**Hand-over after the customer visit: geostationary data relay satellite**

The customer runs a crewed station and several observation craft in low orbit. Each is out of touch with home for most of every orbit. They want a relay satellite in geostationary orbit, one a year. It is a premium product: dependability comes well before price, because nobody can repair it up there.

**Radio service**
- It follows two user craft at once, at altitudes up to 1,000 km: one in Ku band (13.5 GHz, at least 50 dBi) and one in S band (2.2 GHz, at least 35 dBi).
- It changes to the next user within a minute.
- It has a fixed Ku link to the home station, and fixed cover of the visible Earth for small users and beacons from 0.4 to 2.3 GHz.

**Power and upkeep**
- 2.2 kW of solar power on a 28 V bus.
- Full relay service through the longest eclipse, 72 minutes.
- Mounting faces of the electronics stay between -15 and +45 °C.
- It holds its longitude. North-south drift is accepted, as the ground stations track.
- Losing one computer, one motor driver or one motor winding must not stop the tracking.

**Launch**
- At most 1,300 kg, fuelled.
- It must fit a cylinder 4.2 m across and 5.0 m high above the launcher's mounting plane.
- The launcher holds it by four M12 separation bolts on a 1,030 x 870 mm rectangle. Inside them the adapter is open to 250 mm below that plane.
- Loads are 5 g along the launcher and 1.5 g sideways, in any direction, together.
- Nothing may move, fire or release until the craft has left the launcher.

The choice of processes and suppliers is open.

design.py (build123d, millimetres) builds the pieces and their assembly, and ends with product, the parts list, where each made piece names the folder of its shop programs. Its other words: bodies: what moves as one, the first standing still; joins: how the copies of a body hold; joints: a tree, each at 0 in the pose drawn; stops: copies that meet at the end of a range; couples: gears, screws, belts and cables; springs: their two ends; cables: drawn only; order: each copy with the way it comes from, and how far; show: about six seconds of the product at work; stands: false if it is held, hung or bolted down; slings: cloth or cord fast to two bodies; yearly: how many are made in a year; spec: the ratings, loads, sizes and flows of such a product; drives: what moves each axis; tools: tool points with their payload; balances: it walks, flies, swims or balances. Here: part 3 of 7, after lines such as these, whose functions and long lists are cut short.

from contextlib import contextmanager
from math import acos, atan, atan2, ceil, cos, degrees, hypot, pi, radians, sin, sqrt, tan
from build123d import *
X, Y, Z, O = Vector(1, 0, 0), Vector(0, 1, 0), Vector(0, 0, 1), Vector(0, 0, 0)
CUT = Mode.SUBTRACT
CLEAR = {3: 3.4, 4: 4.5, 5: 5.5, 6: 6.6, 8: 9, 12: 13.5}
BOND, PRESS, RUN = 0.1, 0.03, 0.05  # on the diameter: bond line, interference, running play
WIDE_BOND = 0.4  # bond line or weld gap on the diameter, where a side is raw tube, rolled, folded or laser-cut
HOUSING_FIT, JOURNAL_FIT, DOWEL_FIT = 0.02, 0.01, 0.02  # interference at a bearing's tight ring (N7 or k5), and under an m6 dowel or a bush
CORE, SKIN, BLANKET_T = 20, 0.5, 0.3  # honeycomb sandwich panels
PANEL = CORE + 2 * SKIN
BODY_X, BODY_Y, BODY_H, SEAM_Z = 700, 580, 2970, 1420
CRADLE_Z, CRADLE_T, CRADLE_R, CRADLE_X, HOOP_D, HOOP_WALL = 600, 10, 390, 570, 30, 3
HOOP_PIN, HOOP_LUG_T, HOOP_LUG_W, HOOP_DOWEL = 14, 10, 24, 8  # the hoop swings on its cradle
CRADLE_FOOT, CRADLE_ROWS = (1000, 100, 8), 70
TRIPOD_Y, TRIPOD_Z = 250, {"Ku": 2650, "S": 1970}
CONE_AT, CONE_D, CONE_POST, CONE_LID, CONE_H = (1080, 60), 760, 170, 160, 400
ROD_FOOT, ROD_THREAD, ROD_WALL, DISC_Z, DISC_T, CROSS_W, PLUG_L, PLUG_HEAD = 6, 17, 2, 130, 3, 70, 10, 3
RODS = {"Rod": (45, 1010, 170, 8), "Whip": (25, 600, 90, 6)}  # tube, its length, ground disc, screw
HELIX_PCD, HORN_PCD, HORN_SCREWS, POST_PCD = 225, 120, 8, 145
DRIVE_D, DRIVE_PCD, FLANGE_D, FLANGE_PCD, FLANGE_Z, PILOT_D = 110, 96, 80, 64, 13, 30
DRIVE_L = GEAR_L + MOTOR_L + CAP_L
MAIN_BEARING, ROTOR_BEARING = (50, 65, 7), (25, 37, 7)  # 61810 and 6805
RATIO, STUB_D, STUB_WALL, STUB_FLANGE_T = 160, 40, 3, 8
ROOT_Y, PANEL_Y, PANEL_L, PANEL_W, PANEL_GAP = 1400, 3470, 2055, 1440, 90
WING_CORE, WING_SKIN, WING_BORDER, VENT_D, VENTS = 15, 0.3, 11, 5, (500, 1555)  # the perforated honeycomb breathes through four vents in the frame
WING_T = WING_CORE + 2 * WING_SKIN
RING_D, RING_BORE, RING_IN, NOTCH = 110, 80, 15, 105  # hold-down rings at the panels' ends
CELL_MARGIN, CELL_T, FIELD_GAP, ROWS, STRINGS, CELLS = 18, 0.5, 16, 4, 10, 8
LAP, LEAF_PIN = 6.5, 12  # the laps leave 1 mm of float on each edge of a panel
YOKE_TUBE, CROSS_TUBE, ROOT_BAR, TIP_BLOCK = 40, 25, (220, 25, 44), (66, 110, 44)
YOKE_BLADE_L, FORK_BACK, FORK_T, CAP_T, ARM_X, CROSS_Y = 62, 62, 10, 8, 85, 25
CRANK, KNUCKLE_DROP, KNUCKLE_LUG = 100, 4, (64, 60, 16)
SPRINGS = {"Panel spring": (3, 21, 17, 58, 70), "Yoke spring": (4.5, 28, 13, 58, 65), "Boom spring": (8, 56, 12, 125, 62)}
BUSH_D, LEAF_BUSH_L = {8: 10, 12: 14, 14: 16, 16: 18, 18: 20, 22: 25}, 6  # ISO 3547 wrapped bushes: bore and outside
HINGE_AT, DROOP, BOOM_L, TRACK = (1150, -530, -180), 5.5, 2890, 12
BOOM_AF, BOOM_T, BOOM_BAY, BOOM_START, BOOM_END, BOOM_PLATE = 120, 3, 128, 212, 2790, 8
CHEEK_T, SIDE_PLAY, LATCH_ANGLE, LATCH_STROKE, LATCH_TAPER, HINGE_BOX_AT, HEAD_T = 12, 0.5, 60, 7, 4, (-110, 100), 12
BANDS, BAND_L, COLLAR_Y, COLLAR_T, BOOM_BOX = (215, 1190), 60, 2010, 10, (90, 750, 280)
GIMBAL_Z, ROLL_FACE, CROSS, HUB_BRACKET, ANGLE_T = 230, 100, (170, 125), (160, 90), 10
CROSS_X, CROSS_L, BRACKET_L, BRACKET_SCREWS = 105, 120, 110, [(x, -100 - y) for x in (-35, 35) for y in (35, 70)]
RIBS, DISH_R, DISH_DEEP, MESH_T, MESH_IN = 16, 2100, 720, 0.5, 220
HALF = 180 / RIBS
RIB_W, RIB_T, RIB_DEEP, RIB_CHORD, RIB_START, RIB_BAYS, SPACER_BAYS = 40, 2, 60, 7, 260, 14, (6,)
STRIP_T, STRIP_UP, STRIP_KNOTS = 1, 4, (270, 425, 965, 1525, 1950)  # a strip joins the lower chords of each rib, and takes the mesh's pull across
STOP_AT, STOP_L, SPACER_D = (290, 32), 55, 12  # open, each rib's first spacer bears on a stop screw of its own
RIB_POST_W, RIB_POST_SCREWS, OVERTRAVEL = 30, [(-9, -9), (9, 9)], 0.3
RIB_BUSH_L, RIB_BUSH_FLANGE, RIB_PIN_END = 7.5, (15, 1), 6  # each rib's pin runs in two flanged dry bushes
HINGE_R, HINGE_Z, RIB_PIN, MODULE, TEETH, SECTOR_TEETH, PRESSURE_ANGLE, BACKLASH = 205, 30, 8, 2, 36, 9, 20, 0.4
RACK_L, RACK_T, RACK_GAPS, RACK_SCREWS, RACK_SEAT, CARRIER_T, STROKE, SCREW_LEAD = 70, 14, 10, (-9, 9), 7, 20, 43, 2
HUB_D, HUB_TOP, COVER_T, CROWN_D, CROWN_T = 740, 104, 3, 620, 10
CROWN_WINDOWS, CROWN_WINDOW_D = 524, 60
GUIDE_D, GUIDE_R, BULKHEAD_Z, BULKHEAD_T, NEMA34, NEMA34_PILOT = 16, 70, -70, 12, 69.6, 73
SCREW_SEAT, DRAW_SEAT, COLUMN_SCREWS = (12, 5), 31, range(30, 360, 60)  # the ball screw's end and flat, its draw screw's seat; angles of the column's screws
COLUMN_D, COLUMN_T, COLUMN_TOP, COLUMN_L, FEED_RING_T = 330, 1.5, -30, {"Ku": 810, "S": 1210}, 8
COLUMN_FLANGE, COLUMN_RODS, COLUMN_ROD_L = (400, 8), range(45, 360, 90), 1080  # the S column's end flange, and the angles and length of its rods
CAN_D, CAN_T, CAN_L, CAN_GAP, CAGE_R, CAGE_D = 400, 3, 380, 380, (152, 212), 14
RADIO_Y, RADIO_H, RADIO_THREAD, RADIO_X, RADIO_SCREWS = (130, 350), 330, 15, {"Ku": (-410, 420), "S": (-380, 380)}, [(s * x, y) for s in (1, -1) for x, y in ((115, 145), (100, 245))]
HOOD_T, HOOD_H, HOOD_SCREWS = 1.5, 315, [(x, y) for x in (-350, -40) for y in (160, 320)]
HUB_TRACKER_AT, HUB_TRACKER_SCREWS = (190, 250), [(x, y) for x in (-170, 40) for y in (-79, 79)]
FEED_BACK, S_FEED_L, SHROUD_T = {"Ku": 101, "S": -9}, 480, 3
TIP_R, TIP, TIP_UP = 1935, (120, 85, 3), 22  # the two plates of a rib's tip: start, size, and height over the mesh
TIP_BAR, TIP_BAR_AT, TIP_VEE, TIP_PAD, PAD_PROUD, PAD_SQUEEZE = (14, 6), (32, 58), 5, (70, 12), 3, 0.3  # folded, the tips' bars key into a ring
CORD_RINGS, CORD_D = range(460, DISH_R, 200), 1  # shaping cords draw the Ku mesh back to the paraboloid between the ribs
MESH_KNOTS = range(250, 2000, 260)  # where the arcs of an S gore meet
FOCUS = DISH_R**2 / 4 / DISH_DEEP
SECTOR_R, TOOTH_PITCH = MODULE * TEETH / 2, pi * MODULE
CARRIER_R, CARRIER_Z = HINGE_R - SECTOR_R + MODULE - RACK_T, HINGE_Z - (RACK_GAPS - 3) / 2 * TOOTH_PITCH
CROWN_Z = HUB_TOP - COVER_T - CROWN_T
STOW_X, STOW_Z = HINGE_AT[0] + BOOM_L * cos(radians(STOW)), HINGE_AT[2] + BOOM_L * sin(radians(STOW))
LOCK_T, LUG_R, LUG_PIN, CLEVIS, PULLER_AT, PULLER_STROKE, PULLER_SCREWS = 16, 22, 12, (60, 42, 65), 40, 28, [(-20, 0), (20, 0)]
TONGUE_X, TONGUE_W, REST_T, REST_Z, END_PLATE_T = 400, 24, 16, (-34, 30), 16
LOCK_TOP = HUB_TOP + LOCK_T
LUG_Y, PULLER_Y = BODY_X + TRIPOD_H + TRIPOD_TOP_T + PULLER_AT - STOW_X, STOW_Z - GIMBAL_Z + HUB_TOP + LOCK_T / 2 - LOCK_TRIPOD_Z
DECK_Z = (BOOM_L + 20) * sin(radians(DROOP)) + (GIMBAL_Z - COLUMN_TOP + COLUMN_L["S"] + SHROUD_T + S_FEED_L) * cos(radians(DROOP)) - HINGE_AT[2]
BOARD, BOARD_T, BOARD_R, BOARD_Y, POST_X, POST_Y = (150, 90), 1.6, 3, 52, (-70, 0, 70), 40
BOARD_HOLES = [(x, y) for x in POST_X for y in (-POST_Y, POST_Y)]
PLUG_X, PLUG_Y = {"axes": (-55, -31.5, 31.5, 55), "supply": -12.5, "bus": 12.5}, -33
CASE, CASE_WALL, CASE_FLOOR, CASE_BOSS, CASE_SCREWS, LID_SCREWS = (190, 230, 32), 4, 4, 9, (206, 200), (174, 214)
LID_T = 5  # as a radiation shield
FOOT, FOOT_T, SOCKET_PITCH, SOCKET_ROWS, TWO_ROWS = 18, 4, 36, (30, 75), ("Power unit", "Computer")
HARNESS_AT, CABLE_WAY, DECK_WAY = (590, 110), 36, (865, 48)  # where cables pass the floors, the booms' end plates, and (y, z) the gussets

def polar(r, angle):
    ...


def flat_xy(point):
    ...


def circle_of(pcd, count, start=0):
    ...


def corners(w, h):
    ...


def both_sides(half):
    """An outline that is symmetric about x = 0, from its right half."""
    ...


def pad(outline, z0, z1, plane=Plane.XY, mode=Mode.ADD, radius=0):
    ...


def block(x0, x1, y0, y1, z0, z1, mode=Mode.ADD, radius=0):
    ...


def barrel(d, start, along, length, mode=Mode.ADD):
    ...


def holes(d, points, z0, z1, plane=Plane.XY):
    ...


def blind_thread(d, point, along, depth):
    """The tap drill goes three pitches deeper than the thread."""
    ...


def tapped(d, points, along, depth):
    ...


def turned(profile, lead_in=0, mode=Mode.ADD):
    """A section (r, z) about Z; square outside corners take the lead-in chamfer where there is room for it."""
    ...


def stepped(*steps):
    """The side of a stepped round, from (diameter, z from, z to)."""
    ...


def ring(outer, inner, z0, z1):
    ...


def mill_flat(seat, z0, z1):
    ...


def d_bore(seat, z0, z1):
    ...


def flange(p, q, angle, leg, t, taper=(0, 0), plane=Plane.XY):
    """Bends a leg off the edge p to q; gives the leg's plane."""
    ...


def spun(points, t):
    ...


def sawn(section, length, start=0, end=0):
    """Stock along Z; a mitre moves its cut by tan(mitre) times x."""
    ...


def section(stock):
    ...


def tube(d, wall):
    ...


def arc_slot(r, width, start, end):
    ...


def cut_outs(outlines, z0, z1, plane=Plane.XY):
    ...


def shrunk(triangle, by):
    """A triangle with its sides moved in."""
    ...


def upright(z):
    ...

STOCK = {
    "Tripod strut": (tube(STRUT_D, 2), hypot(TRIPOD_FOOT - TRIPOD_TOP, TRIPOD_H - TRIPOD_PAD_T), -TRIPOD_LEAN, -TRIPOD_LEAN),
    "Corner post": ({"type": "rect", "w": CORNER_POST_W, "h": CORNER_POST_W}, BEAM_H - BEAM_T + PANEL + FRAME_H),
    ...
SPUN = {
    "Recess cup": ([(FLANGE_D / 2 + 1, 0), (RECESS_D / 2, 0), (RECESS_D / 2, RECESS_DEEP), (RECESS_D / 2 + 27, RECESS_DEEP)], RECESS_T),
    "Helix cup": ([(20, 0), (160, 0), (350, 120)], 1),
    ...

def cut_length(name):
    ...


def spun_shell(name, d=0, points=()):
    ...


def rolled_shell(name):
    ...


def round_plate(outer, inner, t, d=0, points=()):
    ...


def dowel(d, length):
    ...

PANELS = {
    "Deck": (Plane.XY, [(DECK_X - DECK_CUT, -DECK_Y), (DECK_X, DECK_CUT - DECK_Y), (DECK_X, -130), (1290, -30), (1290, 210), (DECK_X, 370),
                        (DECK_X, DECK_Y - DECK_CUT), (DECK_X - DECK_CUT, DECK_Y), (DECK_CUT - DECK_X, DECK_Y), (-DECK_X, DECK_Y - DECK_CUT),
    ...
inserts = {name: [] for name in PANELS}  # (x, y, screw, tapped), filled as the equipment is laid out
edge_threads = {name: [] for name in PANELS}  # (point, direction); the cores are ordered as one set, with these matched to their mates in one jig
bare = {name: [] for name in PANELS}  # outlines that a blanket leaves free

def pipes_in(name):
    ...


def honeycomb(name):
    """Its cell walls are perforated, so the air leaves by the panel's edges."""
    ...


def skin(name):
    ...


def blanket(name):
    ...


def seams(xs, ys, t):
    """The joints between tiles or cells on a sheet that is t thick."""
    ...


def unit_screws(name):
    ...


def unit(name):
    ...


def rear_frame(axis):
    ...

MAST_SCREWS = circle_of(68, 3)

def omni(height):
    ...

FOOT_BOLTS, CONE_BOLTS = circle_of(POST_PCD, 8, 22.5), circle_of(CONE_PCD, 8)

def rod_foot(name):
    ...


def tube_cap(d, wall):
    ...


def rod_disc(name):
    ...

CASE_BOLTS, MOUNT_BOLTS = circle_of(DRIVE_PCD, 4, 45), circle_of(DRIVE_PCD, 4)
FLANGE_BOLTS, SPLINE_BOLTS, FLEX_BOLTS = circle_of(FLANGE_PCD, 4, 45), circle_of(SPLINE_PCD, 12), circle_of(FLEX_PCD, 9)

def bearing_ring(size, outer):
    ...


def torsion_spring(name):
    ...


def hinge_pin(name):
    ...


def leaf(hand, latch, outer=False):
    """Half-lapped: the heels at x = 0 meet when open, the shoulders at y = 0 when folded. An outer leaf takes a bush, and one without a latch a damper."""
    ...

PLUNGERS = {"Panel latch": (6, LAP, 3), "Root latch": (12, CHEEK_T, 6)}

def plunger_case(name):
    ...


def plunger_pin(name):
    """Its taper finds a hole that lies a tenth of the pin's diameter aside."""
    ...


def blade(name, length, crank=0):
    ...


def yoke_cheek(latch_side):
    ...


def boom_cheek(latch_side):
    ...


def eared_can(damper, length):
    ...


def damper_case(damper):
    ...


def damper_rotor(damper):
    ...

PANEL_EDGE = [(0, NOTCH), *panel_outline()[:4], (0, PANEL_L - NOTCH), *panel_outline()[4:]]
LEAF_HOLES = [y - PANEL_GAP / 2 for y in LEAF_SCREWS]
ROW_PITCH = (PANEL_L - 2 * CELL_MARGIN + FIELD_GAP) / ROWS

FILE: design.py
def make_panel_skin():
    with BuildPart() as part:
        pad(PANEL_EDGE, 0, WING_SKIN)
    return part.part

def cell_row(notched):
    """Two fields of ten strings of eight cells, joined by their bus bars."""
    x, length = PANEL_W / 2 - 10, ROW_PITCH - FIELD_GAP
    strings = [side * (FIELD_GAP / 2 + (x - FIELD_GAP / 2) * k / STRINGS) for side in (1, -1) for k in range(1, STRINGS)]
    with BuildPart() as part:
        pad(both_sides([*[(NOTCH, 0)] * notched, (x, 0), (x, length)]) + [(0, NOTCH)] * notched, 0, CELL_T)
        block(-FIELD_GAP / 2, FIELD_GAP / 2, NOTCH * notched + 6, length - 6, 0, CELL_T, CUT)
        seams(strings, [length * k / CELLS for k in range(1, CELLS)], CELL_T)
    return part.part


def make_yoke_tip():
    w, length, h = TIP_BLOCK
    with BuildPart() as part:
        block(-w / 2, w / 2, 0, length, -h / 2, h / 2)
        block(-w / 2, w / 2, length - 55, length, WING_T / 2, h / 2, CUT)
        block(-w / 2, w / 2, length - 55, length, -h / 2, -WING_T / 2, CUT)
        for side in (1, -1):
            tapped(4, [(side * w / 2, length - y, 0) for y in LEAF_HOLES], X * -side, 14)
    return part.part


def make_shaft_cap():
    with BuildPart() as part:
        turned(stepped((STUB_D - 2 * STUB_WALL - WIDE_BOND, -25, 0), (50, 0, CAP_T), (20, CAP_T, -25)), 0.5)
    return part.part


# Booms and gimbals
def make_boom_half():
    """Three of the boom's six lattice faces."""
    t, length = BOOM_T, BOOM_END - BOOM_START
    side = BOOM_AF * tan(radians(30))
    flat, leg = side - 4 * t * tan(radians(30)), side - 3 * t * tan(radians(30)) - 0.1
    stations = [length / 2 + BOOM_BAY / 2 * (k - 20) for k in range(41)]

    def lattice(low, high):
        return [shrunk([(a, (low, high)[k % 2]), (b, (high, low)[k % 2]), (c, (low, high)[k % 2])], 3.5) for k, (a, b, c) in enumerate(zip(stations, stations[1:], stations[2:]))]

    with BuildPart() as part:
        block(0, length, -flat / 2, flat / 2, 0, t)
        cut_outs(lattice(3 - flat / 2, flat / 2 - 3), 0, t)
        for p, q, span in (((0, -flat / 2), (length, -flat / 2), (3, leg - 3)), ((length, flat / 2), (0, flat / 2), (leg - 3, 3))):
            cut_outs(lattice(*span), 0, t, flange(p, q, 60, leg, t))
    return part.part


def boom_plate(t, ear=False):
    reach = REST_T - HINGE_AT[1] - TONGUE_X
    with BuildPart() as part:
        barrel(145, O, Z, t)
        if ear:
            pad([(0, -55), (reach, REST_Z[0]), (reach, REST_Z[1]), (0, 70)], 0, t)
        holes(28, [(-CABLE_WAY, 0), (CABLE_WAY, 0)], 0, t)
    return part.part


def make_boom_plate():
    return boom_plate(BOOM_PLATE)


def make_boom_end_plate():
    return boom_plate(END_PLATE_T, ear=True)


def make_hub_rest():
    """A fork whose slot curves about the pitch axis."""
    near, far = GIMBAL_Z - LOCK_TOP - WIDE_BOND, hypot(GIMBAL_Z - HUB_TOP, TONGUE_W / 2) + WIDE_BOND
    with BuildPart() as part:
        block(-round(far + 20), BOOM_END - BOOM_L, *REST_Z, 0, REST_T)
        extrude(arc_slot((near + far) / 2, far - near, 180, 220), amount=REST_T, dir=Z, mode=CUT)
    return part.part


BOX_X, BOX_SCREWS = 145, (25, 85)


def make_boom_collar():
    with BuildPart() as part:
        barrel(160, O, Z, COLLAR_T)
        pad([(0, -80), (BOX_X + 45, 0), (BOX_X + 45, 110), (BOX_X - 45, 110), (0, 80)], 0, COLLAR_T)
        pad(circle_of((BOOM_AF + WIDE_BOND) / cos(radians(30)), 6, 30), 0, COLLAR_T, mode=CUT)
        holes(CLEAR[6], [(BOX_X, z) for z in BOX_SCREWS], 0, COLLAR_T)
    return part.part


def make_boom_box():
    w, length, h = BOOM_BOX
    with BuildPart() as part:
        block(-w / 2, w / 2, 0, length, 0, h, radius=3)
        for y, way in ((0, Y), (length, -Y)):
            for z in BOX_SCREWS:
                barrel(6, (0, y, z), way, 12, CUT)
    return part.part


def make_boom_head():
    with BuildPart() as part:
        barrel(100, O, Z, HEAD_T)
        block(BOOM_END + END_PLATE_T - BOOM_L, 0, -50, 50, 0, HEAD_T)
        holes(STUB_D + WIDE_BOND, [(0, 0)], 0, HEAD_T)
    return part.part


CROSS_Y_AT = DRIVE_L + FLANGE_Z - ROLL_FACE + ANGLE_T


def make_gimbal_cross():
    with BuildPart() as part:
        sawn(section(STOCK["Gimbal cross"][0]), CROSS_L)
        for seat in (Plane((CROSS_X, 0, CROSS_L / 2), X, Y), Plane((0, CROSS_Y_AT, CROSS_L / 2), Y, X)):
            holes(CLEAR[5], MOUNT_BOLTS, 0, ANGLE_T, seat)
            holes(24, [(0, 0)], 0, ANGLE_T, seat)
    return part.part


def make_hub_bracket():
    seat = Plane((GIMBAL_Z - LOCK_TOP, 0, BRACKET_L / 2), X, Y)
    with BuildPart() as part:
        sawn(section(STOCK["Hub bracket"][0]), BRACKET_L)
        holes(CLEAR[6], FLANGE_BOLTS, 0, ANGLE_T, seat)
        holes(24, [(0, 0)], 0, ANGLE_T, seat)
        holes(CLEAR[6], [(-ROLL_FACE - y, BRACKET_L / 2 + x) for x, y in BRACKET_SCREWS], 0, ANGLE_T, Plane.YZ)
    return part.part


# Hubs inside
GUIDES, RIB_GAP = circle_of(2 * GUIDE_R, 4, 45), RIB_W - 2 * RIB_T
NUT_PCD, FEED_WAY = 38, (0, 78)
LOCK_BOLTS = [polar(252, 2 * HALF * k) for k in (0, 10, 11, 13, 14)]
POST_BOLTS = [flat_xy(Vector(HINGE_R + x, -y).rotate(Axis.Z, 2 * HALF * k)) for k in range(RIBS) for x, y in RIB_POST_SCREWS]


def radial(k):
    """The plane of rib k: x outward, y up."""
    return Plane(O, (*polar(1, 2 * HALF * k), 0), (*polar(1, 2 * HALF * k - 90), 0))


def make_hub_cover():
    with BuildPart() as part:
        spun(*SPUN["Hub cover"])
        holes(CLEAR[8], [(x, -y) for x, y in GUIDES + LOCK_BOLTS], -COVER_T, 0)
        holes(CLEAR[6], [(x, -y) for x, y in BRACKET_SCREWS + RADIO_SCREWS], -COVER_T, 0)
        holes(24, [(FEED_WAY[0], -FEED_WAY[1])], -COVER_T, 0)
    return part.part


def make_hub_crown():
    with BuildPart() as part:
        ring(CROWN_D, 0, 0, CROWN_T)
        holes(CLEAR[8], GUIDES, 0, CROWN_T)
        holes(6, BRACKET_SCREWS, 0, CROWN_T)
        holes(CLEAR[6], RADIO_SCREWS, 0, CROWN_T)  # the crown carries the radio, through the cover
        holes(5, POST_BOLTS, 0, CROWN_T)
        holes(8, LOCK_BOLTS + circle_of(2 * STOP_AT[0], RIBS), 0, CROWN_T)
        holes(CROWN_WINDOW_D, circle_of(CROWN_WINDOWS, RIBS, HALF), 0, CROWN_T)
        holes(24, [FEED_WAY], 0, CROWN_T)
    return part.part


def make_lock_plate():
    lugs, neck = [(side * TRIPOD_Y, LUG_Y) for side in (1, -1)], TONGUE_X - REST_T - 4
    legs = [(0, -200), (75, -255), (TRIPOD_Y - 12, LUG_Y - 16), (TRIPOD_Y + 19, LUG_Y + 8), (200, -165), (90, -75)]
    arm = [(260, -50), (neck, -TONGUE_W / 2), (TONGUE_X, -TONGUE_W / 2), (TONGUE_X, TONGUE_W / 2), (neck, TONGUE_W / 2), (260, 50), (70, 64), (-70, 64)]
    with BuildPart() as part:
        pad([*legs, *arm, *[(-x, y) for x, y in legs[:0:-1]]], 0, LOCK_T)
        for x, y in lugs:
            barrel(2 * LUG_R, (x, y, 0), Z, LOCK_T)
        holes(LUG_PIN, lugs, 0, LOCK_T)
        holes(CLEAR[8], GUIDES + LOCK_BOLTS, 0, LOCK_T)
        holes(CLEAR[6], BRACKET_SCREWS, 0, LOCK_T)
    return part.part


def make_rib_post():
    with BuildPart() as part:
        sawn(section(STOCK["Rib post"][0]), STOCK["Rib post"][1])
        holes(BUSH_D[RIB_PIN] - DOWEL_FIT, [(0, CROWN_Z - HINGE_Z)], -RIB_W, RIB_W, Plane.XZ)
        holes(CLEAR[5], RIB_POST_SCREWS, 0, STOCK["Rib post"][1])
    return part.part


def make_guide_rod():
    with BuildPart() as part:
        turned([(0, 0), *stepped((GUIDE_D - RUN, 0, CROWN_Z - BULKHEAD_Z)), (0, CROWN_Z - BULKHEAD_Z)], 0.5)
        tapped(8, [O], Z, 15)
        tapped(8, [Z * (CROWN_Z - BULKHEAD_Z)], -Z, 15)
    return part.part


def sleeve(name):
    with BuildPart() as part:
        sawn(section(STOCK[name][0]), STOCK[name][1])
        holes(GUIDE_D + 0.2, [(0, 0)], 0, STOCK[name][1])
    return part.part


def make_carrier():
    with BuildPart() as part:
        pad(circle_of(2 * CARRIER_R / cos(radians(HALF)), RIBS, HALF), 0, CARRIER_T)
        add([blind_thread(5, radial(k).from_local_coords((CARRIER_R, CARRIER_T / 2, v)), -radial(k).x_dir, 12) for k in range(RIBS) for v in RACK_SCREWS], mode=CUT)
        holes(BUSH_D[GUIDE_D] - DOWEL_FIT, GUIDES, 0, CARRIER_T)  # two take dry bushes; the other two pass their rods with 1 mm of air
        holes(28.3, [(0, 0)], 0, CARRIER_T)
        holes(5, circle_of(NUT_PCD, 4), 0, CARRIER_T)
        holes(30, circle_of(2 * FEED_WAY[1], 4), 0, CARRIER_T)
        holes(36, circle_of(232, 12, 15), 0, CARRIER_T)
    return part.part


def make_bulkhead():
    with BuildPart() as part:
        ring(COLUMN_D - 2 * COLUMN_T - WIDE_BOND, NEMA34_PILOT + 0.4, 0, BULKHEAD_T)
        add([blind_thread(5, (*polar(COLUMN_D / 2 - COLUMN_T, a), BULKHEAD_T / 2), (*polar(-1, a), 0), 13) for a in COLUMN_SCREWS], mode=CUT)
        holes(CLEAR[8], GUIDES, 0, BULKHEAD_T)
        holes(CLEAR[6], corners(NEMA34, NEMA34), 0, BULKHEAD_T)  # NEMA 34 motor face
        holes(76, circle_of(208, 4), 0, BULKHEAD_T)
    return part.part


def make_ball_screw():
    with BuildPart() as part:
        turned([(0, -20), *stepped((SCREW_SEAT[0] - RUN, -20, 0), (16, 0, 160)), (0, 160)])
        mill_flat(SCREW_SEAT, -20, 0)
        holes(6, [(0, 0)], -20, -4)
    return part.part


def make_ball_nut():
    with BuildPart() as part:
        turned(stepped((48, -10, 0), (28, 0, 32), (16.2, 32, -10)))
        holes(CLEAR[5], circle_of(NUT_PCD, 4), -10, 0)
    return part.part


def make_hub_motor():
    with BuildPart() as part:
        pad(corners(86, 86), -120, 0, radius=6)
        barrel(NEMA34_PILOT, O, Z, 1.6)
        holes(22.2, [(0, 0)], -120, 1.6)
        holes(6, corners(NEMA34, NEMA34), -12, 0)
    return part.part


def make_hub_motor_shaft():
    with BuildPart() as part:
        turned(stepped((22, -118, 0), (CLEAR[6], 0, -DRAW_SEAT), (11, -DRAW_SEAT, -118)))
        d_bore(SCREW_SEAT, -21, 0)
    return part.part


def make_rib_rack():
    line, slope = RACK_T / 2 - MODULE, tan(radians(PRESSURE_ANGLE))
    gap = [(line + y, side * (TOOTH_PITCH / 4 + y * slope)) for side, y in ((1, 2 * MODULE), (1, -1.25 * MODULE), (-1, -1.25 * MODULE), (-1, 2 * MODULE))]
    with BuildPart() as part:
        sawn(section(STOCK["Rib rack"][0]), RACK_L)
        cut_outs([[(y, z + RACK_L / 2 + (k - (RACK_GAPS - 1) / 2) * TOOTH_PITCH) for y, z in gap] for k in range(RACK_GAPS)], -RIB_W, RIB_W, Plane.YZ)
        for d, depth in ((10, RACK_T - RACK_SEAT), (CLEAR[5], RACK_T)):
            holes(d, [(x, RACK_L / 2) for x in RACK_SCREWS], 0, depth, upright(RACK_T / 2))
    return part.part


TRACKER_SEAT = [(HUB_TRACKER_AT[0] + x, HUB_TRACKER_AT[1] + y) for x, y in HUB_TRACKER_SCREWS]


def radio(name):
    with BuildPart() as part:
        block(*RADIO_X[name], *RADIO_Y, 0, RADIO_H, radius=3)
        holes(6, RADIO_SCREWS, 0, RADIO_THREAD)
        holes(5, TRACKER_SEAT + HOOD_SCREWS if name == "S" else [], RADIO_H - 12, RADIO_H)
    return part.part


def make_hub_hood():
    """A shelf with two walls, on top of the S radio, that shades the hub's star sensor."""
    x, (near, far) = RADIO_X["S"][0], RADIO_Y
    with BuildPart() as part:
        pad([(-10, near), (-10, far), (x, far), (x, -110), (x + 80, -110)], 0, HOOD_T)
        flange((-10, far), (x + 3, far), 90, HOOD_H, HOOD_T, taper=(-100, 0))
        flange((x, far - 3), (x, -110), 90, HOOD_H, HOOD_T)
        holes(CLEAR[5], HOOD_SCREWS, 0, HOOD_T)
    return part.part


def make_hub_tracker():
    with BuildPart() as part:
        pad([(-190, 0), (60, 0), (60, 170), (20, 170)], -70, 70, Plane.XZ)
        barrel(130, (60, 0, 110), X, 70)
        add(Solid.make_cone(65, 95, 90, Plane((130, 0, 110), z_dir=X)))
        barrel(160, (220, 0, 110), -X, 20, CUT)
        block(-190, 60, -88, 88, 0, FOOT_T, radius=5)
        holes(CLEAR[5], HUB_TRACKER_SCREWS, 0, FOOT_T)
    return part.part


# Ribs and mesh
def rib_slope(r):
    return atan(r / 2 / FOCUS)


def on_rib(r, above=0):
    """The point so far above a rib's lower edge, which follows the paraboloid, at radius r."""
    return Vector(r, -r * r / 4 / FOCUS) + Vector(sin(rib_slope(r)), cos(rib_slope(r))) * above


def rolled_section(start, arcs, t):
    """A sheet that sets out level at x = start, and curves down through these arcs."""
    def line(off):
        edges, last = [], Vector(start, t - off)
        for x, z, first, end, r in arcs:
            centre = Vector(x, z) - Vector(sin(first), cos(first)) * r
            arc = [centre + Vector(sin(a), cos(a)) * (r - off) for a in (first, (first + end) / 2, end)]
            edges += [Edge.make_line(last, arc[0]), Edge.make_three_point_arc(*arc)]
            last = arc[2]
        return [*edges, Edge.make_line(last, last + Vector(cos(end), -sin(end)) * 4)]

    back, front = line(0), line(t)
    ends = [Edge.make_line(back[0] @ 0, front[0] @ 0), Edge.make_line(back[-1] @ 1, front[-1] @ 1)]
    return Plane.XZ * Face(Wire([*back, *front, *ends]))


def gore_line(above):
    """The parabola from the mesh's inner edge to its rim."""
    radii = (MESH_IN - 5, DISH_R + 5)
    return Edge.make_spline([on_rib(radii[0] + (radii[1] - radii[0]) * k / 8, above) for k in range(9)], [(cos(rib_slope(r)), -sin(rib_slope(r))) for r in radii])


def make_mesh_gore():
    """Knitted gold-plated molybdenum, in the shape that its cords give it. From the last cord a narrow hem runs to the straight rim."""
    back, front = gore_line(0), gore_line(-MESH_T)
    strip = Face(Wire([back, front, Edge.make_line(back @ 0, front @ 0), Edge.make_line(back @ 1, front @ 1)]))
    hem, rim = (r * cos(radians(HALF)) for r in (CORD_RINGS[-1], DISH_R))
    half_width, drop = lambda x: (x - 3) * tan(radians(HALF)), MESH_T / cos(rib_slope(DISH_R))
    with BuildPart() as part:
        revolve(Rot(90, 0, 0) * Rot(0, -HALF - 1, 0) * strip, Axis.Z, 2 * HALF + 2)
        pad([(x, side * half_width(x)) for x, side in ((MESH_IN, -1), (hem, -1), (hem, 1), (MESH_IN, 1))], -2 * DISH_DEEP, 10, mode=Mode.INTERSECT)
        edge = Face(Wire.make_polygon([(rim, y, z - DISH_DEEP - drop / 2) for y, z in corners(2 * half_width(rim), drop)]))
        loft([part.faces().sort_by(Axis.X)[-1], edge], ruled=True)
    return part.part


def rib_edge(x):
    """The height at which a plain gore meets its two ribs, at x from the axis."""
    return on_rib((x - RIB_GAP / 2 * sin(radians(HALF))) / cos(radians(HALF))).Y - BOND / 2


MESH_Z = rib_edge(MESH_KNOTS[0]) - MESH_T + (MESH_KNOTS[0] - MESH_IN - 4) * (rib_edge(MESH_KNOTS[0] - 1) - rib_edge(MESH_KNOTS[0] + 1)) / 4  # its level start


def make_plain_gore():
    """The S band needs no cords: its mesh runs straight from rib to rib, in arcs that follow the ribs, with short flats between."""
    x, z, slope, arcs = MESH_IN + 4, MESH_T, 0, []
    for knot in (*MESH_KNOTS, DISH_R * cos(radians(HALF)) - 4):
        edge = rib_edge(knot) - MESH_Z
        end = 2 * atan2(z - edge, knot - x) - slope
        arcs.append((x, z, slope, end, (knot - x) / (sin(end) - sin(slope))))
        x, z, slope = knot + cos(end), edge - sin(end), end
    with BuildPart() as part:
        extrude(rolled_section(MESH_IN, arcs, MESH_T), amount=500, both=True)
        pad([(3, 0), (2200, -2197 * tan(radians(HALF))), (2200, 2197 * tan(radians(HALF)))], -800, 10, mode=Mode.INTERSECT)
    return part.part


def make_rib_strip():
    x, z, slope, arcs = 4, STRIP_T, 0, []
    for a, b in zip(STRIP_KNOTS, STRIP_KNOTS[1:]):
        end = rib_slope(b) - rib_slope(STRIP_KNOTS[0])
        r = round(((on_rib(b, STRIP_UP) - on_rib(a, STRIP_UP)).length - 3) / 2 / sin((end - slope) / 2))
        arcs.append((x, z, slope, end, r))
        x, z, slope = x + r * (sin(end) - sin(slope)) + 2 * cos(end), z - r * (cos(slope) - cos(end)) - 2 * sin(end), end
    with BuildPart() as part:
        extrude(rolled_section(0, arcs, STRIP_T), amount=RIB_GAP / 2, both=True)
    return part.part


RIB_END = DISH_R - 6
RIB_STATIONS = [RIB_START + 30 + (RIB_END - RIB_START - 40) * k / (2 * RIB_BAYS) for k in range(2 * RIB_BAYS + 1)]
SPACERS = [STOP_AT] + [flat_xy(on_rib(RIB_STATIONS[2 * bay + 1], RIB_DEEP * 0.45)) for bay in SPACER_BAYS]


def flank(tooth, side, r):
    """The point at radius r on an involute flank of the rib's sector; the first tooth but one points at the hub."""
    base, involute = SECTOR_R * cos(radians(PRESSURE_ANGLE)), lambda a: tan(a) - a
    half = (TOOTH_PITCH / 2 - BACKLASH) / 2 / SECTOR_R + involute(radians(PRESSURE_ANGLE)) - involute(acos(min(1, base / r)))
    return Vector(HINGE_R, HINGE_Z) + Vector(polar(r, 180 + (tooth - 1) * 360 / TEETH + side * degrees(half)))


def make_rib_web():
    radii = [RIB_START + (RIB_END - RIB_START) * k / 24 for k in range(25)]
    nodes = [on_rib(r, (RIB_CHORD - 2.5, RIB_DEEP - RIB_CHORD + 2.5)[k % 2]) for k, r in enumerate(RIB_STATIONS)]
    root, tip = SECTOR_R - 1.25 * MODULE, SECTOR_R + MODULE
    with BuildPart() as part:
        with BuildSketch():
            with BuildLine():
                low, high = Spline([on_rib(r) for r in radii]), Spline([on_rib(r, RIB_DEEP) for r in radii])
                Line(low @ 1, high @ 1)
                last = high @ 0
                for k in range(SECTOR_TEETH):
                    for side, run in ((-1, (root, SECTOR_R, tip)), (1, (tip, SECTOR_R, root))):
                        Line(last, flank(k, side, run[0]))
                        last = ThreePointArc(*[flank(k, side, r) for r in run]) @ 1
                Line(last, low @ 0)
            make_face()
        extrude(amount=RIB_T)
        cut_outs([shrunk(nodes[k : k + 3], 2.5) for k in range(len(nodes) - 2) if k / 2 not in SPACER_BAYS], 0, RIB_T)
        holes(RIB_PIN_END + BOND, [(HINGE_R, HINGE_Z)], 0, RIB_T)
        holes(8 + WIDE_BOND, SPACERS, 0, RIB_T)
    return part.part


def between_webs(d, ends):
    with BuildPart() as part:
        turned([(0, 0), *stepped((ends, 0, RIB_T), (d, RIB_T, RIB_W - RIB_T), (ends, RIB_W - RIB_T, RIB_W)), (0, RIB_W)], 0.3)
    return part.part


def make_rib_spacer():
    return between_webs(SPACER_D, 8)


def make_rib_pin():
    return between_webs(RIB_PIN - RUN, RIB_PIN_END)


# Launch clamp. Folded, the ribs' tips close into a ring
FOLD, TIP_SLOPE = degrees(STROKE / SECTOR_R), degrees(rib_slope(TIP_R + 50))
TIP_SEAT, TIP_LEAN = Pos(on_rib(TIP_R, TIP_UP)) * Rot(0, 0, -TIP_SLOPE), FOLD + TIP_SLOPE - 90
BAR_SEAT = Pos(*TIP_BAR_AT) * Rot(0, 0, FOLD + TIP_SLOPE)  # on the tip; folded, its x points away from the axis


def folded_tip(along, above):
    """A point of a tip, stowed: its distance from the reflector's axis, and its height on the body."""
    pin = Vector(HINGE_R, HINGE_Z)
    return ((TIP_SEAT * Pos(along, above)).position - pin).rotate(Axis.Z, -FOLD) + pin + Y * (STOW_Z - GIMBAL_Z)


def seat_radius(z):
    """Of the ring of squeezed pads, at this height."""
    top = folded_tip(0, TIP[1] + PAD_PROUD - PAD_SQUEEZE)
    return top.X - (top.Y - z) * tan(radians(TIP_LEAN))


HOOP_Z = CRADLE_Z - SIDE_PLAY - HOOP_LUG_T - HOOP_D / 2
SADDLE_R, SADDLE_W, HOOP_R = round(seat_radius(CRADLE_Z + CRADLE_T), 1), 26, round(seat_radius(HOOP_Z) + HOOP_D / 2 / cos(radians(TIP_LEAN)), 1)
# The hoop shuts through three ribs' pitch and bears on eight ribs, the saddle on seven; the last is held by its neighbours' bars
HOOP_SWING, HOOP_ARC, HOOP_REACH, HOOP_START, HOOP_TAIL, HOOP_EYE = 6 * HALF, 14 * HALF, 192, 25, 185, 215
CLAMP_AT = Vector(STOW_X - BODY_X, 0)  # on the cradle, as are the hoop's pivot and its pin puller
PIVOT_AT = CLAMP_AT + Vector(-HOOP_R, -HOOP_REACH).rotate(Axis.Z, -HOOP_SWING)
TAIL_SEAT = Pos(HOOP_R, HOOP_REACH) * Rot(0, 0, 180 - HOOP_ARC) * Pos(HOOP_R, 0)  # from the open hoop's pivot; its tail runs along -y
CATCH_AT = PIVOT_AT + (TAIL_SEAT * Pos(0, -HOOP_EYE)).position.rotate(Axis.Z, -HOOP_SWING)
CATCH_PIN, CATCH_EARS = 8, [(-23, 0), (23, 0)]
ANCHOR = Vector(SPRINGS["Panel spring"][3] - 10, (sum(SPRINGS["Panel spring"][:2]) + HOOP_DOWEL) / 2)
SPRING_TURN = 205  # of the hoop's spring, so that its legs clear the ribs
HOOP_STOP, HOOP_ANCHOR = (Vector(side * ANCHOR.X, ANCHOR.Y).rotate(Axis.Z, SPRING_TURN) for side in (1, -1))


def make_rib_tip():
    length, h, t = TIP
    with BuildPart() as part:
        block(0, length, 0, h, 0, t, radius=4)
        pad([flat_xy((BAR_SEAT * Pos(*p)).position) for p in corners(*(v + BOND for v in TIP_BAR))], 0, t, mode=CUT)
    return part.part


def make_tip_bar():
    """Its point lies in the notch of the next rib's bar."""
    (w, t), r = TIP_BAR, folded_tip(*TIP_BAR_AT).X
    end = lambda side, y, out=0: Vector(side * (r + y) * tan(radians(HALF)), y) + Vector(side * cos(radians(HALF)), -sin(radians(HALF))) * (out - BOND)
    with BuildPart() as part:
        pad([end(1, -w / 2), end(1, 0, TIP_VEE), end(1, w / 2), end(-1, w / 2), end(-1, 0, -TIP_VEE), end(-1, -w / 2)], 0, t)
    return part.part


def make_tip_pad():
    with BuildPart() as part:
        pad(corners(TIP_PAD[0], RIB_GAP - 2 * TIP[2]), 0, TIP_PAD[1])
    return part.part


def make_cradle():
    length, _, t = CRADLE_FOOT
    corner = lambda r, k: CLAMP_AT + Vector(polar(r / cos(radians(HALF)), HALF * (2 * k + 1)))
    ear = [CATCH_AT + Vector(p) for p in ((34, -20), (34, 20), (0, 22))]
    last_seat, stop = CLAMP_AT + Vector(-12, -SADDLE_R), degrees(atan2(HOOP_STOP.Y, HOOP_STOP.X))
    play = degrees(SIDE_PLAY / ANCHOR.length)
    with BuildPart() as part:
        pad([(t, -length / 2), (430, -420), (430, 0), (505, 0), (505, 470), (t, length / 2)], 0, CRADLE_T)
        holes(2 * CRADLE_R, [(CRADLE_X, 0)], 0, CRADLE_T)
        barrel(2 * round(ANCHOR.length + 16), PIVOT_AT, Z, CRADLE_T)
        pad([(505, 400), (440, 400), (440, PIVOT_AT.Y), *[corner(SADDLE_R + SADDLE_W, k) for k in range(6, 10)], (390, -360), (430, -420), *ear, last_seat, CLAMP_AT, (505, PIVOT_AT.Y)], 0, CRADLE_T)
        pad([CLAMP_AT, *[corner(SADDLE_R, k) for k in range(4, 12)], last_seat], 0, CRADLE_T, mode=CUT)
        pad([(505, -275), (455, -385), (670, -385)], 0, CRADLE_T, mode=CUT, radius=10)
        extrude(Pos(PIVOT_AT) * arc_slot(ANCHOR.length, HOOP_DOWEL + 2 * SIDE_PLAY, stop - HOOP_SWING + play, stop - play), amount=CRADLE_T, dir=Z, mode=CUT)
        for d, spots in ((BUSH_D[HOOP_PIN] - DOWEL_FIT, [PIVOT_AT]), (HOOP_DOWEL - DOWEL_FIT, [PIVOT_AT + HOOP_ANCHOR]), (CATCH_PIN, [CATCH_AT]), (4, [CATCH_AT + Vector(p) for p in CATCH_EARS])):
            holes(d, [flat_xy(p) for p in spots], 0, CRADLE_T)
    return part.part


def make_hoop():
    with BuildPart() as part:
        with BuildLine() as path:
            Line(Y * HOOP_START, Y * HOOP_REACH)
            CenterArc((HOOP_R, HOOP_REACH), HOOP_R, 180, -HOOP_ARC)
            Line(TAIL_SEAT.position, (TAIL_SEAT * Pos(0, -HOOP_TAIL)).position)
        sweep(Plane.XZ.offset(-HOOP_START) * section(tube(HOOP_D, HOOP_WALL)), path.line)
    return part.part


def make_hoop_lug():
    with BuildPart() as part:
        with BuildSketch():
            Circle(20)
            for end in (Y * 110, HOOP_STOP):
                SlotCenterPoint(end / 2, end, HOOP_LUG_W)
        extrude(amount=HOOP_LUG_T)
        holes(LEAF_PIN, [(0, 0)], 0, HOOP_LUG_T)
        holes(HOOP_DOWEL - DOWEL_FIT, [flat_xy(HOOP_STOP)], 0, HOOP_LUG_T)
    return part.part


def make_hoop_eye():
    with BuildPart() as part:
        with BuildSketch():
            SlotCenterPoint((0, 35), (0, 70), HOOP_LUG_W)
        extrude(amount=HOOP_LUG_T)
        holes(CATCH_PIN + 0.1, [(0, 0)], 0, HOOP_LUG_T)
    return part.part


def make_hoop_pin():
    return hinge_pin("Hoop pin")


def make_catch_case():
    with BuildPart() as part:
        with BuildSketch():
            SlotCenterPoint((0, 0), CATCH_EARS[1], 14)
        extrude(amount=FOOT_T)
        barrel(32, O, Z, 60)
        holes(CATCH_PIN, [(0, 0)], 0, 32)
        holes(CLEAR[4], CATCH_EARS, 0, FOOT_T)
    return part.part


def make_catch_pin():
    return dowel(CATCH_PIN - RUN, 40)


# Feeds
def make_feed_ring():
    return round_plate(COLUMN_D - 2 * COLUMN_T - WIDE_BOND, 160, FEED_RING_T)


def make_can_ring():
    return round_plate(CAN_D + 50, CAN_D + WIDE_BOND, 6)


def make_column_flange():
    d, t = COLUMN_FLANGE
    return round_plate(d, COLUMN_D + WIDE_BOND, t)


def make_ku_feed():
    with BuildPart() as part:
        turned([(0, -20), *stepped((40 - WIDE_BOND, -20, 0), (72, 0, 60), (60, 60, 40)), (0, 40)])
    return part.part


def make_s_feed():
    with BuildPart() as part:
        turned([(0, -12), *stepped((60 - WIDE_BOND, -12, 0), (160, 0, 400)), (30, 430), (20, S_FEED_L), (0, S_FEED_L)])
    return part.part


# Drive electronics
BOARD_SCREWS = [(x, y + side * BOARD_Y) for side in (1, -1) for x, y in BOARD_HOLES]


def make_driver_board():
    with BuildPart() as part:
        pad(corners(*BOARD), 0, BOARD_T, radius=BOARD_R)
        holes(3.2, BOARD_HOLES, 0, BOARD_T)
    return part.part

def make_driver_case():
    w, d, h = CASE
    with BuildPart() as part:
        pad(corners(w + 2 * FOOT, d), 0, FOOT_T, radius=6)
        pad(corners(w, d), FOOT_T, h, radius=6)
        with BuildSketch(Plane.XY.offset(CASE_FLOOR)) as room:
            Rectangle(w - 2 * CASE_WALL, d - 2 * CASE_WALL)
            with GridLocations(*LID_SCREWS, 2, 2):
                Rectangle(14, 14, mode=CUT)
            fillet(room.vertices(), 4.5)
        extrude(amount=h, mode=CUT)
        with BuildSketch(Plane.XY.offset(CASE_FLOOR)):
            with Locations([p for p in BOARD_SCREWS if abs(p[1]) > BOARD_Y]):
                Circle(4)
            with Locations([(x, 0) for x in POST_X]):
                SlotCenterToCenter(2 * (BOARD_Y - POST_Y), 8, rotation=90)
        extrude(amount=CASE_BOSS - CASE_FLOOR)
        holes(3, BOARD_SCREWS, 0, CASE_BOSS)
        tapped(4, [(*p, h) for p in corners(*LID_SCREWS)], -Z, 10)
        holes(CLEAR[5], corners(*CASE_SCREWS), 0, FOOT_T)
    return part.part


def make_driver_lid():
    with BuildPart() as part:
        pad(corners(*CASE[:2]), 0, LID_T, radius=6)
        holes(CLEAR[4], corners(*LID_SCREWS), 0, LID_T)
        for side in (1, -1):
            block(-66, 66, side * BOARD_Y + PLUG_Y - 9, side * BOARD_Y + PLUG_Y + 9, 0, LID_T, CUT, 4)  # the plugs pass here
    return part.part


def make_deck_core():
    return honeycomb("Deck")


def make_deck_skin():
    return skin("Deck")


def make_ku_wall_core():
    return honeycomb("Ku wall")


def make_ku_wall_skin():
    return skin("Ku wall")


def make_s_wall_core():
    return honeycomb("S wall")


def make_s_wall_skin():
    return skin("S wall")


def make_north_lower_core():
    return honeycomb("North lower")


def make_north_lower_skin():
    return skin("North lower")


def make_south_lower_core():
    return honeycomb("South lower")


def make_south_lower_skin():
    return skin("South lower")


def make_north_upper_core():
    return honeycomb("North upper")


def make_north_upper_skin():
    return skin("North upper")


def make_south_upper_core():
    return honeycomb("South upper")


def make_south_upper_skin():
    return skin("South upper")


def make_rear_core():
    return honeycomb("Rear")


def make_rear_skin():
    return skin("Rear")


def make_wheel_floor_core():
    return honeycomb("Wheel floor")


def make_wheel_floor_skin():
    return skin("Wheel floor")


def make_deck_blanket():
    return blanket("Deck")


def make_ku_wall_blanket():
    return blanket("Ku wall")


def make_s_wall_blanket():
    return blanket("S wall")


def make_central_tube():
    return rolled_shell("Central tube")


def make_battery():
    return unit("Battery")


def make_power_unit():
    return unit("Power unit")


def make_thruster_supply():
    return unit("Thruster supply")


def make_computer():
    return unit("Computer")


def make_gyro():
    return unit("Gyro")


def make_command_radio():
    return unit("Command radio")


def make_amplifier():
    return unit("Amplifier")


def make_receiver():
    return unit("Receiver")


def make_multiplexer():
    return unit("Multiplexer")


def make_s_amplifier():
    return unit("S amplifier")


def make_s_receiver():
    return unit("S receiver")


def make_s_multiplexer():
    return unit("S multiplexer")


def make_valve_set():
    return unit("Valve set")


def make_tracker_unit():
    return unit("Tracker unit")


def make_frame_side():
    return rear_frame(1)


def make_frame_end():
    return rear_frame(0)


def make_rear_antenna():
    return omni(480)


def make_command_antenna():
    return omni(350)


def make_tripod_strut():
    return cut_length("Tripod strut")


def make_hoop_cap():
    return tube_cap(HOOP_D, HOOP_WALL)


def make_recess_cup():
    return spun_shell("Recess cup", CLEAR[5], MOUNT_BOLTS)


def make_helix_cup():
    return spun_shell("Helix cup", CLEAR[5], circle_of(HELIX_PCD, 4, 45))


def make_helix_former():
    return cut_length("Helix former")


def make_horn():
    return spun_shell("Horn", CLEAR[5], circle_of(HORN_PCD, HORN_SCREWS))


def make_cone_post():
    return cut_length("Cone post")


def make_cone_lid():
    return spun_shell("Cone lid", CLEAR[5], CONE_BOLTS)


def make_cone():
    with BuildPart() as part:
        spun(*SPUN["Cone"])
        split(bisect_by=Plane.XY.offset(CONE_H), keep=Keep.BOTTOM)
    return part.part


def make_rod_foot():
    return rod_foot("Rod")


def make_rod_disc():
    return rod_disc("Rod")


def make_rod():
    return cut_length("Rod")


def make_rod_cap():
    return tube_cap(RODS["Rod"][0], ROD_WALL)


def make_whip_foot():
    return rod_foot("Whip")


def make_whip_disc():
    return rod_disc("Whip")


def make_whip():
    return cut_length("Whip")


def make_whip_cap():
    return tube_cap(RODS["Whip"][0], ROD_WALL)


def make_link_post():
    return cut_length("Link post")


def make_link_arm():
    return cut_length("Link arm")


def make_quill():
    return cut_length("Quill")


def make_main_bearing_outer():
    return bearing_ring(MAIN_BEARING, True)


def make_main_bearing_inner():
    return bearing_ring(MAIN_BEARING, False)


def make_rotor_bearing_outer():
    return bearing_ring(ROTOR_BEARING, True)


def make_rotor_bearing_inner():
    return bearing_ring(ROTOR_BEARING, False)


def make_wing_shaft():
    return cut_length("Wing shaft")


def make_yoke_blade():
    return blade("Yoke", YOKE_BLADE_L, CRANK)


def make_yoke_spring_cheek():
    return yoke_cheek(False)


def make_yoke_latch_cheek():
    return yoke_cheek(True)


def make_boom_blade():
    return blade("Boom", BOOM_START - BOOM_PLATE)


def make_boom_spring_cheek():
    return boom_cheek(False)


def make_boom_latch_cheek():
    return boom_cheek(True)


def make_panel_pin():
    return hinge_pin("Panel pin")


def make_damped_pin():
    return hinge_pin("Damped pin")


def make_yoke_pin():
    return hinge_pin("Yoke pin")


def make_boom_pin():
    return hinge_pin("Boom pin")


def make_panel_spring():
    return torsion_spring("Panel spring")


def make_yoke_spring():
    return torsion_spring("Yoke spring")


def make_boom_spring():
    return torsion_spring("Boom spring")


def make_panel_latch_case():
    return plunger_case("Panel latch")


def make_panel_latch_pin():
    return plunger_pin("Panel latch")


def make_root_latch_case():
    return plunger_case("Root latch")


def make_root_latch_pin():
    return plunger_pin("Root latch")


def make_root_bar():
    return cut_length("Root bar")


def make_yoke_arm():
    return cut_length("Yoke arm")


def make_yoke_crossbar():
    return cut_length("Yoke crossbar")


def make_right_inner_leaf():
    return leaf(-1, PLUNGERS["Panel latch"][2])


def make_right_outer_leaf():
    return leaf(-1, PLUNGERS["Panel latch"][0], True)


def make_left_leaf():
    return leaf(1, 0)


def make_left_outer_leaf():
    return leaf(1, 0, True)


def make_cell_row():
    return cell_row(False)


def make_cell_end_row():
    return cell_row(True)


def make_boom_band():
    return cut_length("Boom band")


def make_gimbal_stub():
    return cut_length("Gimbal stub")


def make_wing_damper_case():
    return damper_case("Wing damper")


def make_wing_damper_rotor():
    return damper_rotor("Wing damper")


def make_root_damper_case():
    return damper_case("Root damper")


def make_root_damper_rotor():
    return damper_rotor("Root damper")


def make_damper_case():
    return damper_case("Damper")


def make_damper_rotor():
    return damper_rotor("Damper")


def make_hinge_box():
    return eared_can("Damper", 150)


def make_upper_sleeve():
    return sleeve("Upper sleeve")


def make_lower_sleeve():
    return sleeve("Lower sleeve")


def make_ku_radio():
    return radio("Ku")


def make_s_radio():
    return radio("S")


def make_ku_column():
    return rolled_shell("Ku column")


def make_s_column():
    return rolled_shell("S column")


def make_feed_can():
    return cut_length("Feed can")


def make_cage_strut():
    return cut_length("Cage strut")


def make_column_rod():
    return cut_length("Column rod")


def make_feed_cone():
    return spun_shell("Feed cone")


def make_subreflector():
    return spun_shell("Subreflector")


def make_feed_shroud():
    return spun_shell("Feed shroud")


# Layout: where each copy lies, on which body, what holds it, and when it goes in
BUS = Pos(0, 0, DECK_Z)
ACROSS = Location(Plane.YZ)  # a plate whose thickness lies along x
FLIP = Rot(180, 0, 0)
SCREW_LENGTHS = (8, 10, 12, 16, 20, 25, 30, 35, 40)
BLANKETED = {"Deck": 0, "Ku wall": 1, "S wall": 0}  # which skin is the outer one
places, bodies = {}, {"bus": []}
joins, joints, stops, couples, springs, slings, drives, tools, cables, order = ([] for _ in range(10))
steps, seats, pullers, heaters = [order], {}, {}, {}


def at(place, *point):
    return [round(v, 3) for v in (place * Pos(*point or O)).position]


def way(place, direction):
    return [round(v, 6) for v in (place * Pos(direction)).position - place.position]


def copy(piece, place, body):
    places.setdefault(piece, []).append(place)
    name = f"{piece}-{len(places[piece])}"
    bodies.setdefault(body, []).append(name)
    seats[name] = place
    return name


def put(names, place, come, travel):
    steps[-1].append({"put": names, **({"from": way(place, come), "travel": travel} if steps[-1] else {})})


def fit(piece, place, body="bus", come=Z, travel=60, **joined):
    """One copy, which comes in from its own `come` side and is joined to those named."""
    name = copy(piece, place, body)
    put([name], place, come, travel)
    joins.extend([name, other, kind] for kind, others in joined.items() for other in ([others] if isinstance(others, str) else others))
    return name


@contextmanager
def group(name, place, come, travel):
    steps.append([])
    yield
    name += f" {sum(s.get('group', '').rpartition(' ')[0] == name for s in order) + 1}"
    order.append({"group": name, "steps": steps.pop()})
    put(["@" + name], place, come, travel)


def screws(d, length, place, points, z, body="bus", room=10):
    """Socket screws whose heads bear at z, with their shanks toward -z. All are set with thread-locking compound."""
    put([copy(f"Screw M{d}x{length}", place * Pos(x, y, z), body) for x, y in points], place, Z, length + room)


def joint(name, kind, on, moves, place, axis, limits=None, **words):
    joints.append({"name": name, "type": kind, "on": on, "moves": moves, "at": at(place), "axis": way(place, axis), **({"range": list(limits)} if limits else {}), **words})


def facing(point, normal, turn=0):
    """A seat on the body: z stands out of the panel, and on upright panels y points up."""
    return BUS * Location(Plane(point, X if abs(normal.Z) > 0.9 else Z.cross(normal), normal)) * Rot(0, 0, turn)


def in_panel(panel, place, *point):
    return PANELS[panel][0].to_local_coords(Vector(at(place, *point)) - Z * DECK_Z)


def holes_for(panel, place, points, d, tap):
    inserts[panel] += [(round(p.X, 2), round(p.Y, 2), d, tap) for p in (in_panel(panel, place, x, y, 0) for x, y in points)]


def port(panel, place, point, d):
    PANELS[panel][2].append((*(round(v, 1) for v in flat_xy(in_panel(panel, place, *point))), d))


def leave_bare(panel, place, d=0, outline=()):
    """The blanket is cut out round a round foot, or one of this outline."""
    spots = [tuple(round(v, 1) for v in flat_xy(in_panel(panel, place, x, y, 0))) for x, y in outline or [(0, 0)]]
    bare[panel].append(spots if outline else (*spots[0], d + 8))


def screw_down(panel, place, points, d, grip):
    """Through a foot, into the panel's core."""
    holes_for(panel, place, points, d, True)
    screws(d, next(n for n in SCREW_LENGTHS if n >= grip + 1.8 * d), place, points, grip)


def screw_through(panel, place, points, d, length, backing=0):
    """From behind the panel and its backing, into what stands on it. With no backing, the heads pass the skin and bear on the inserts."""
    holes_for(panel, place, points, d, False)
    screws(d, length + backing, place * FLIP, [(x, -y) for x, y in points], PANEL + backing if backing else PANEL - SKIN)


def screw_edge(panel, other, points, normal):
    """Through one panel, into the edge of another that stands on it."""
    seat = facing(points[0], normal)
    edge_threads[other] += [(PANELS[other][0].to_local_coords(Vector(p)), PANELS[other][0].to_local_coords(PANELS[other][0].origin + normal)) for p in points]
    screw_through(panel, seat, [flat_xy((seat.inverse() * BUS * Pos(p)).position) for p in points], 6, 35)


def sandwich(name):
    place = BUS * Location(PANELS[name][0])
    core = fit(name + " core", place * Pos(0, 0, SKIN))
    first = fit(name + " skin", place, come=-Z, glue=core)
    pipes = [fit("Heat pipe", place * Pos(x, y, SKIN), glue=first) for x, y in pipes_in(name)]
    skins = first, fit(name + " skin", place * Pos(0, 0, SKIN + CORE), glue=[core, *pipes])
    if name in BLANKETED:
        top = BLANKETED[name]
        fit(name + " blanket", place * Pos(0, 0, PANEL if top else -BLANKET_T), come=Z if top else -Z, glue=skins[top])
    return skins


def mount(name, panel, place, points=None):
    unit_copy = fit(name, place, travel=40)
    screw_down(panel, place, points or unit_screws(name), 5, FOOT_T)
    return unit_copy


def mast(name, panel, place):
    fit(name, place, travel=600)
    leave_bare(panel, place, 110)
    screw_through(panel, place, MAST_SCREWS, 5, 30)


def bearing(name, place, come, outer_body, inner_body):
    outer, inner = copy(name + " bearing outer", place, outer_body), copy(name + " bearing inner", place, inner_body)
    put([outer, inner], place, come, 60)
    return outer, inner
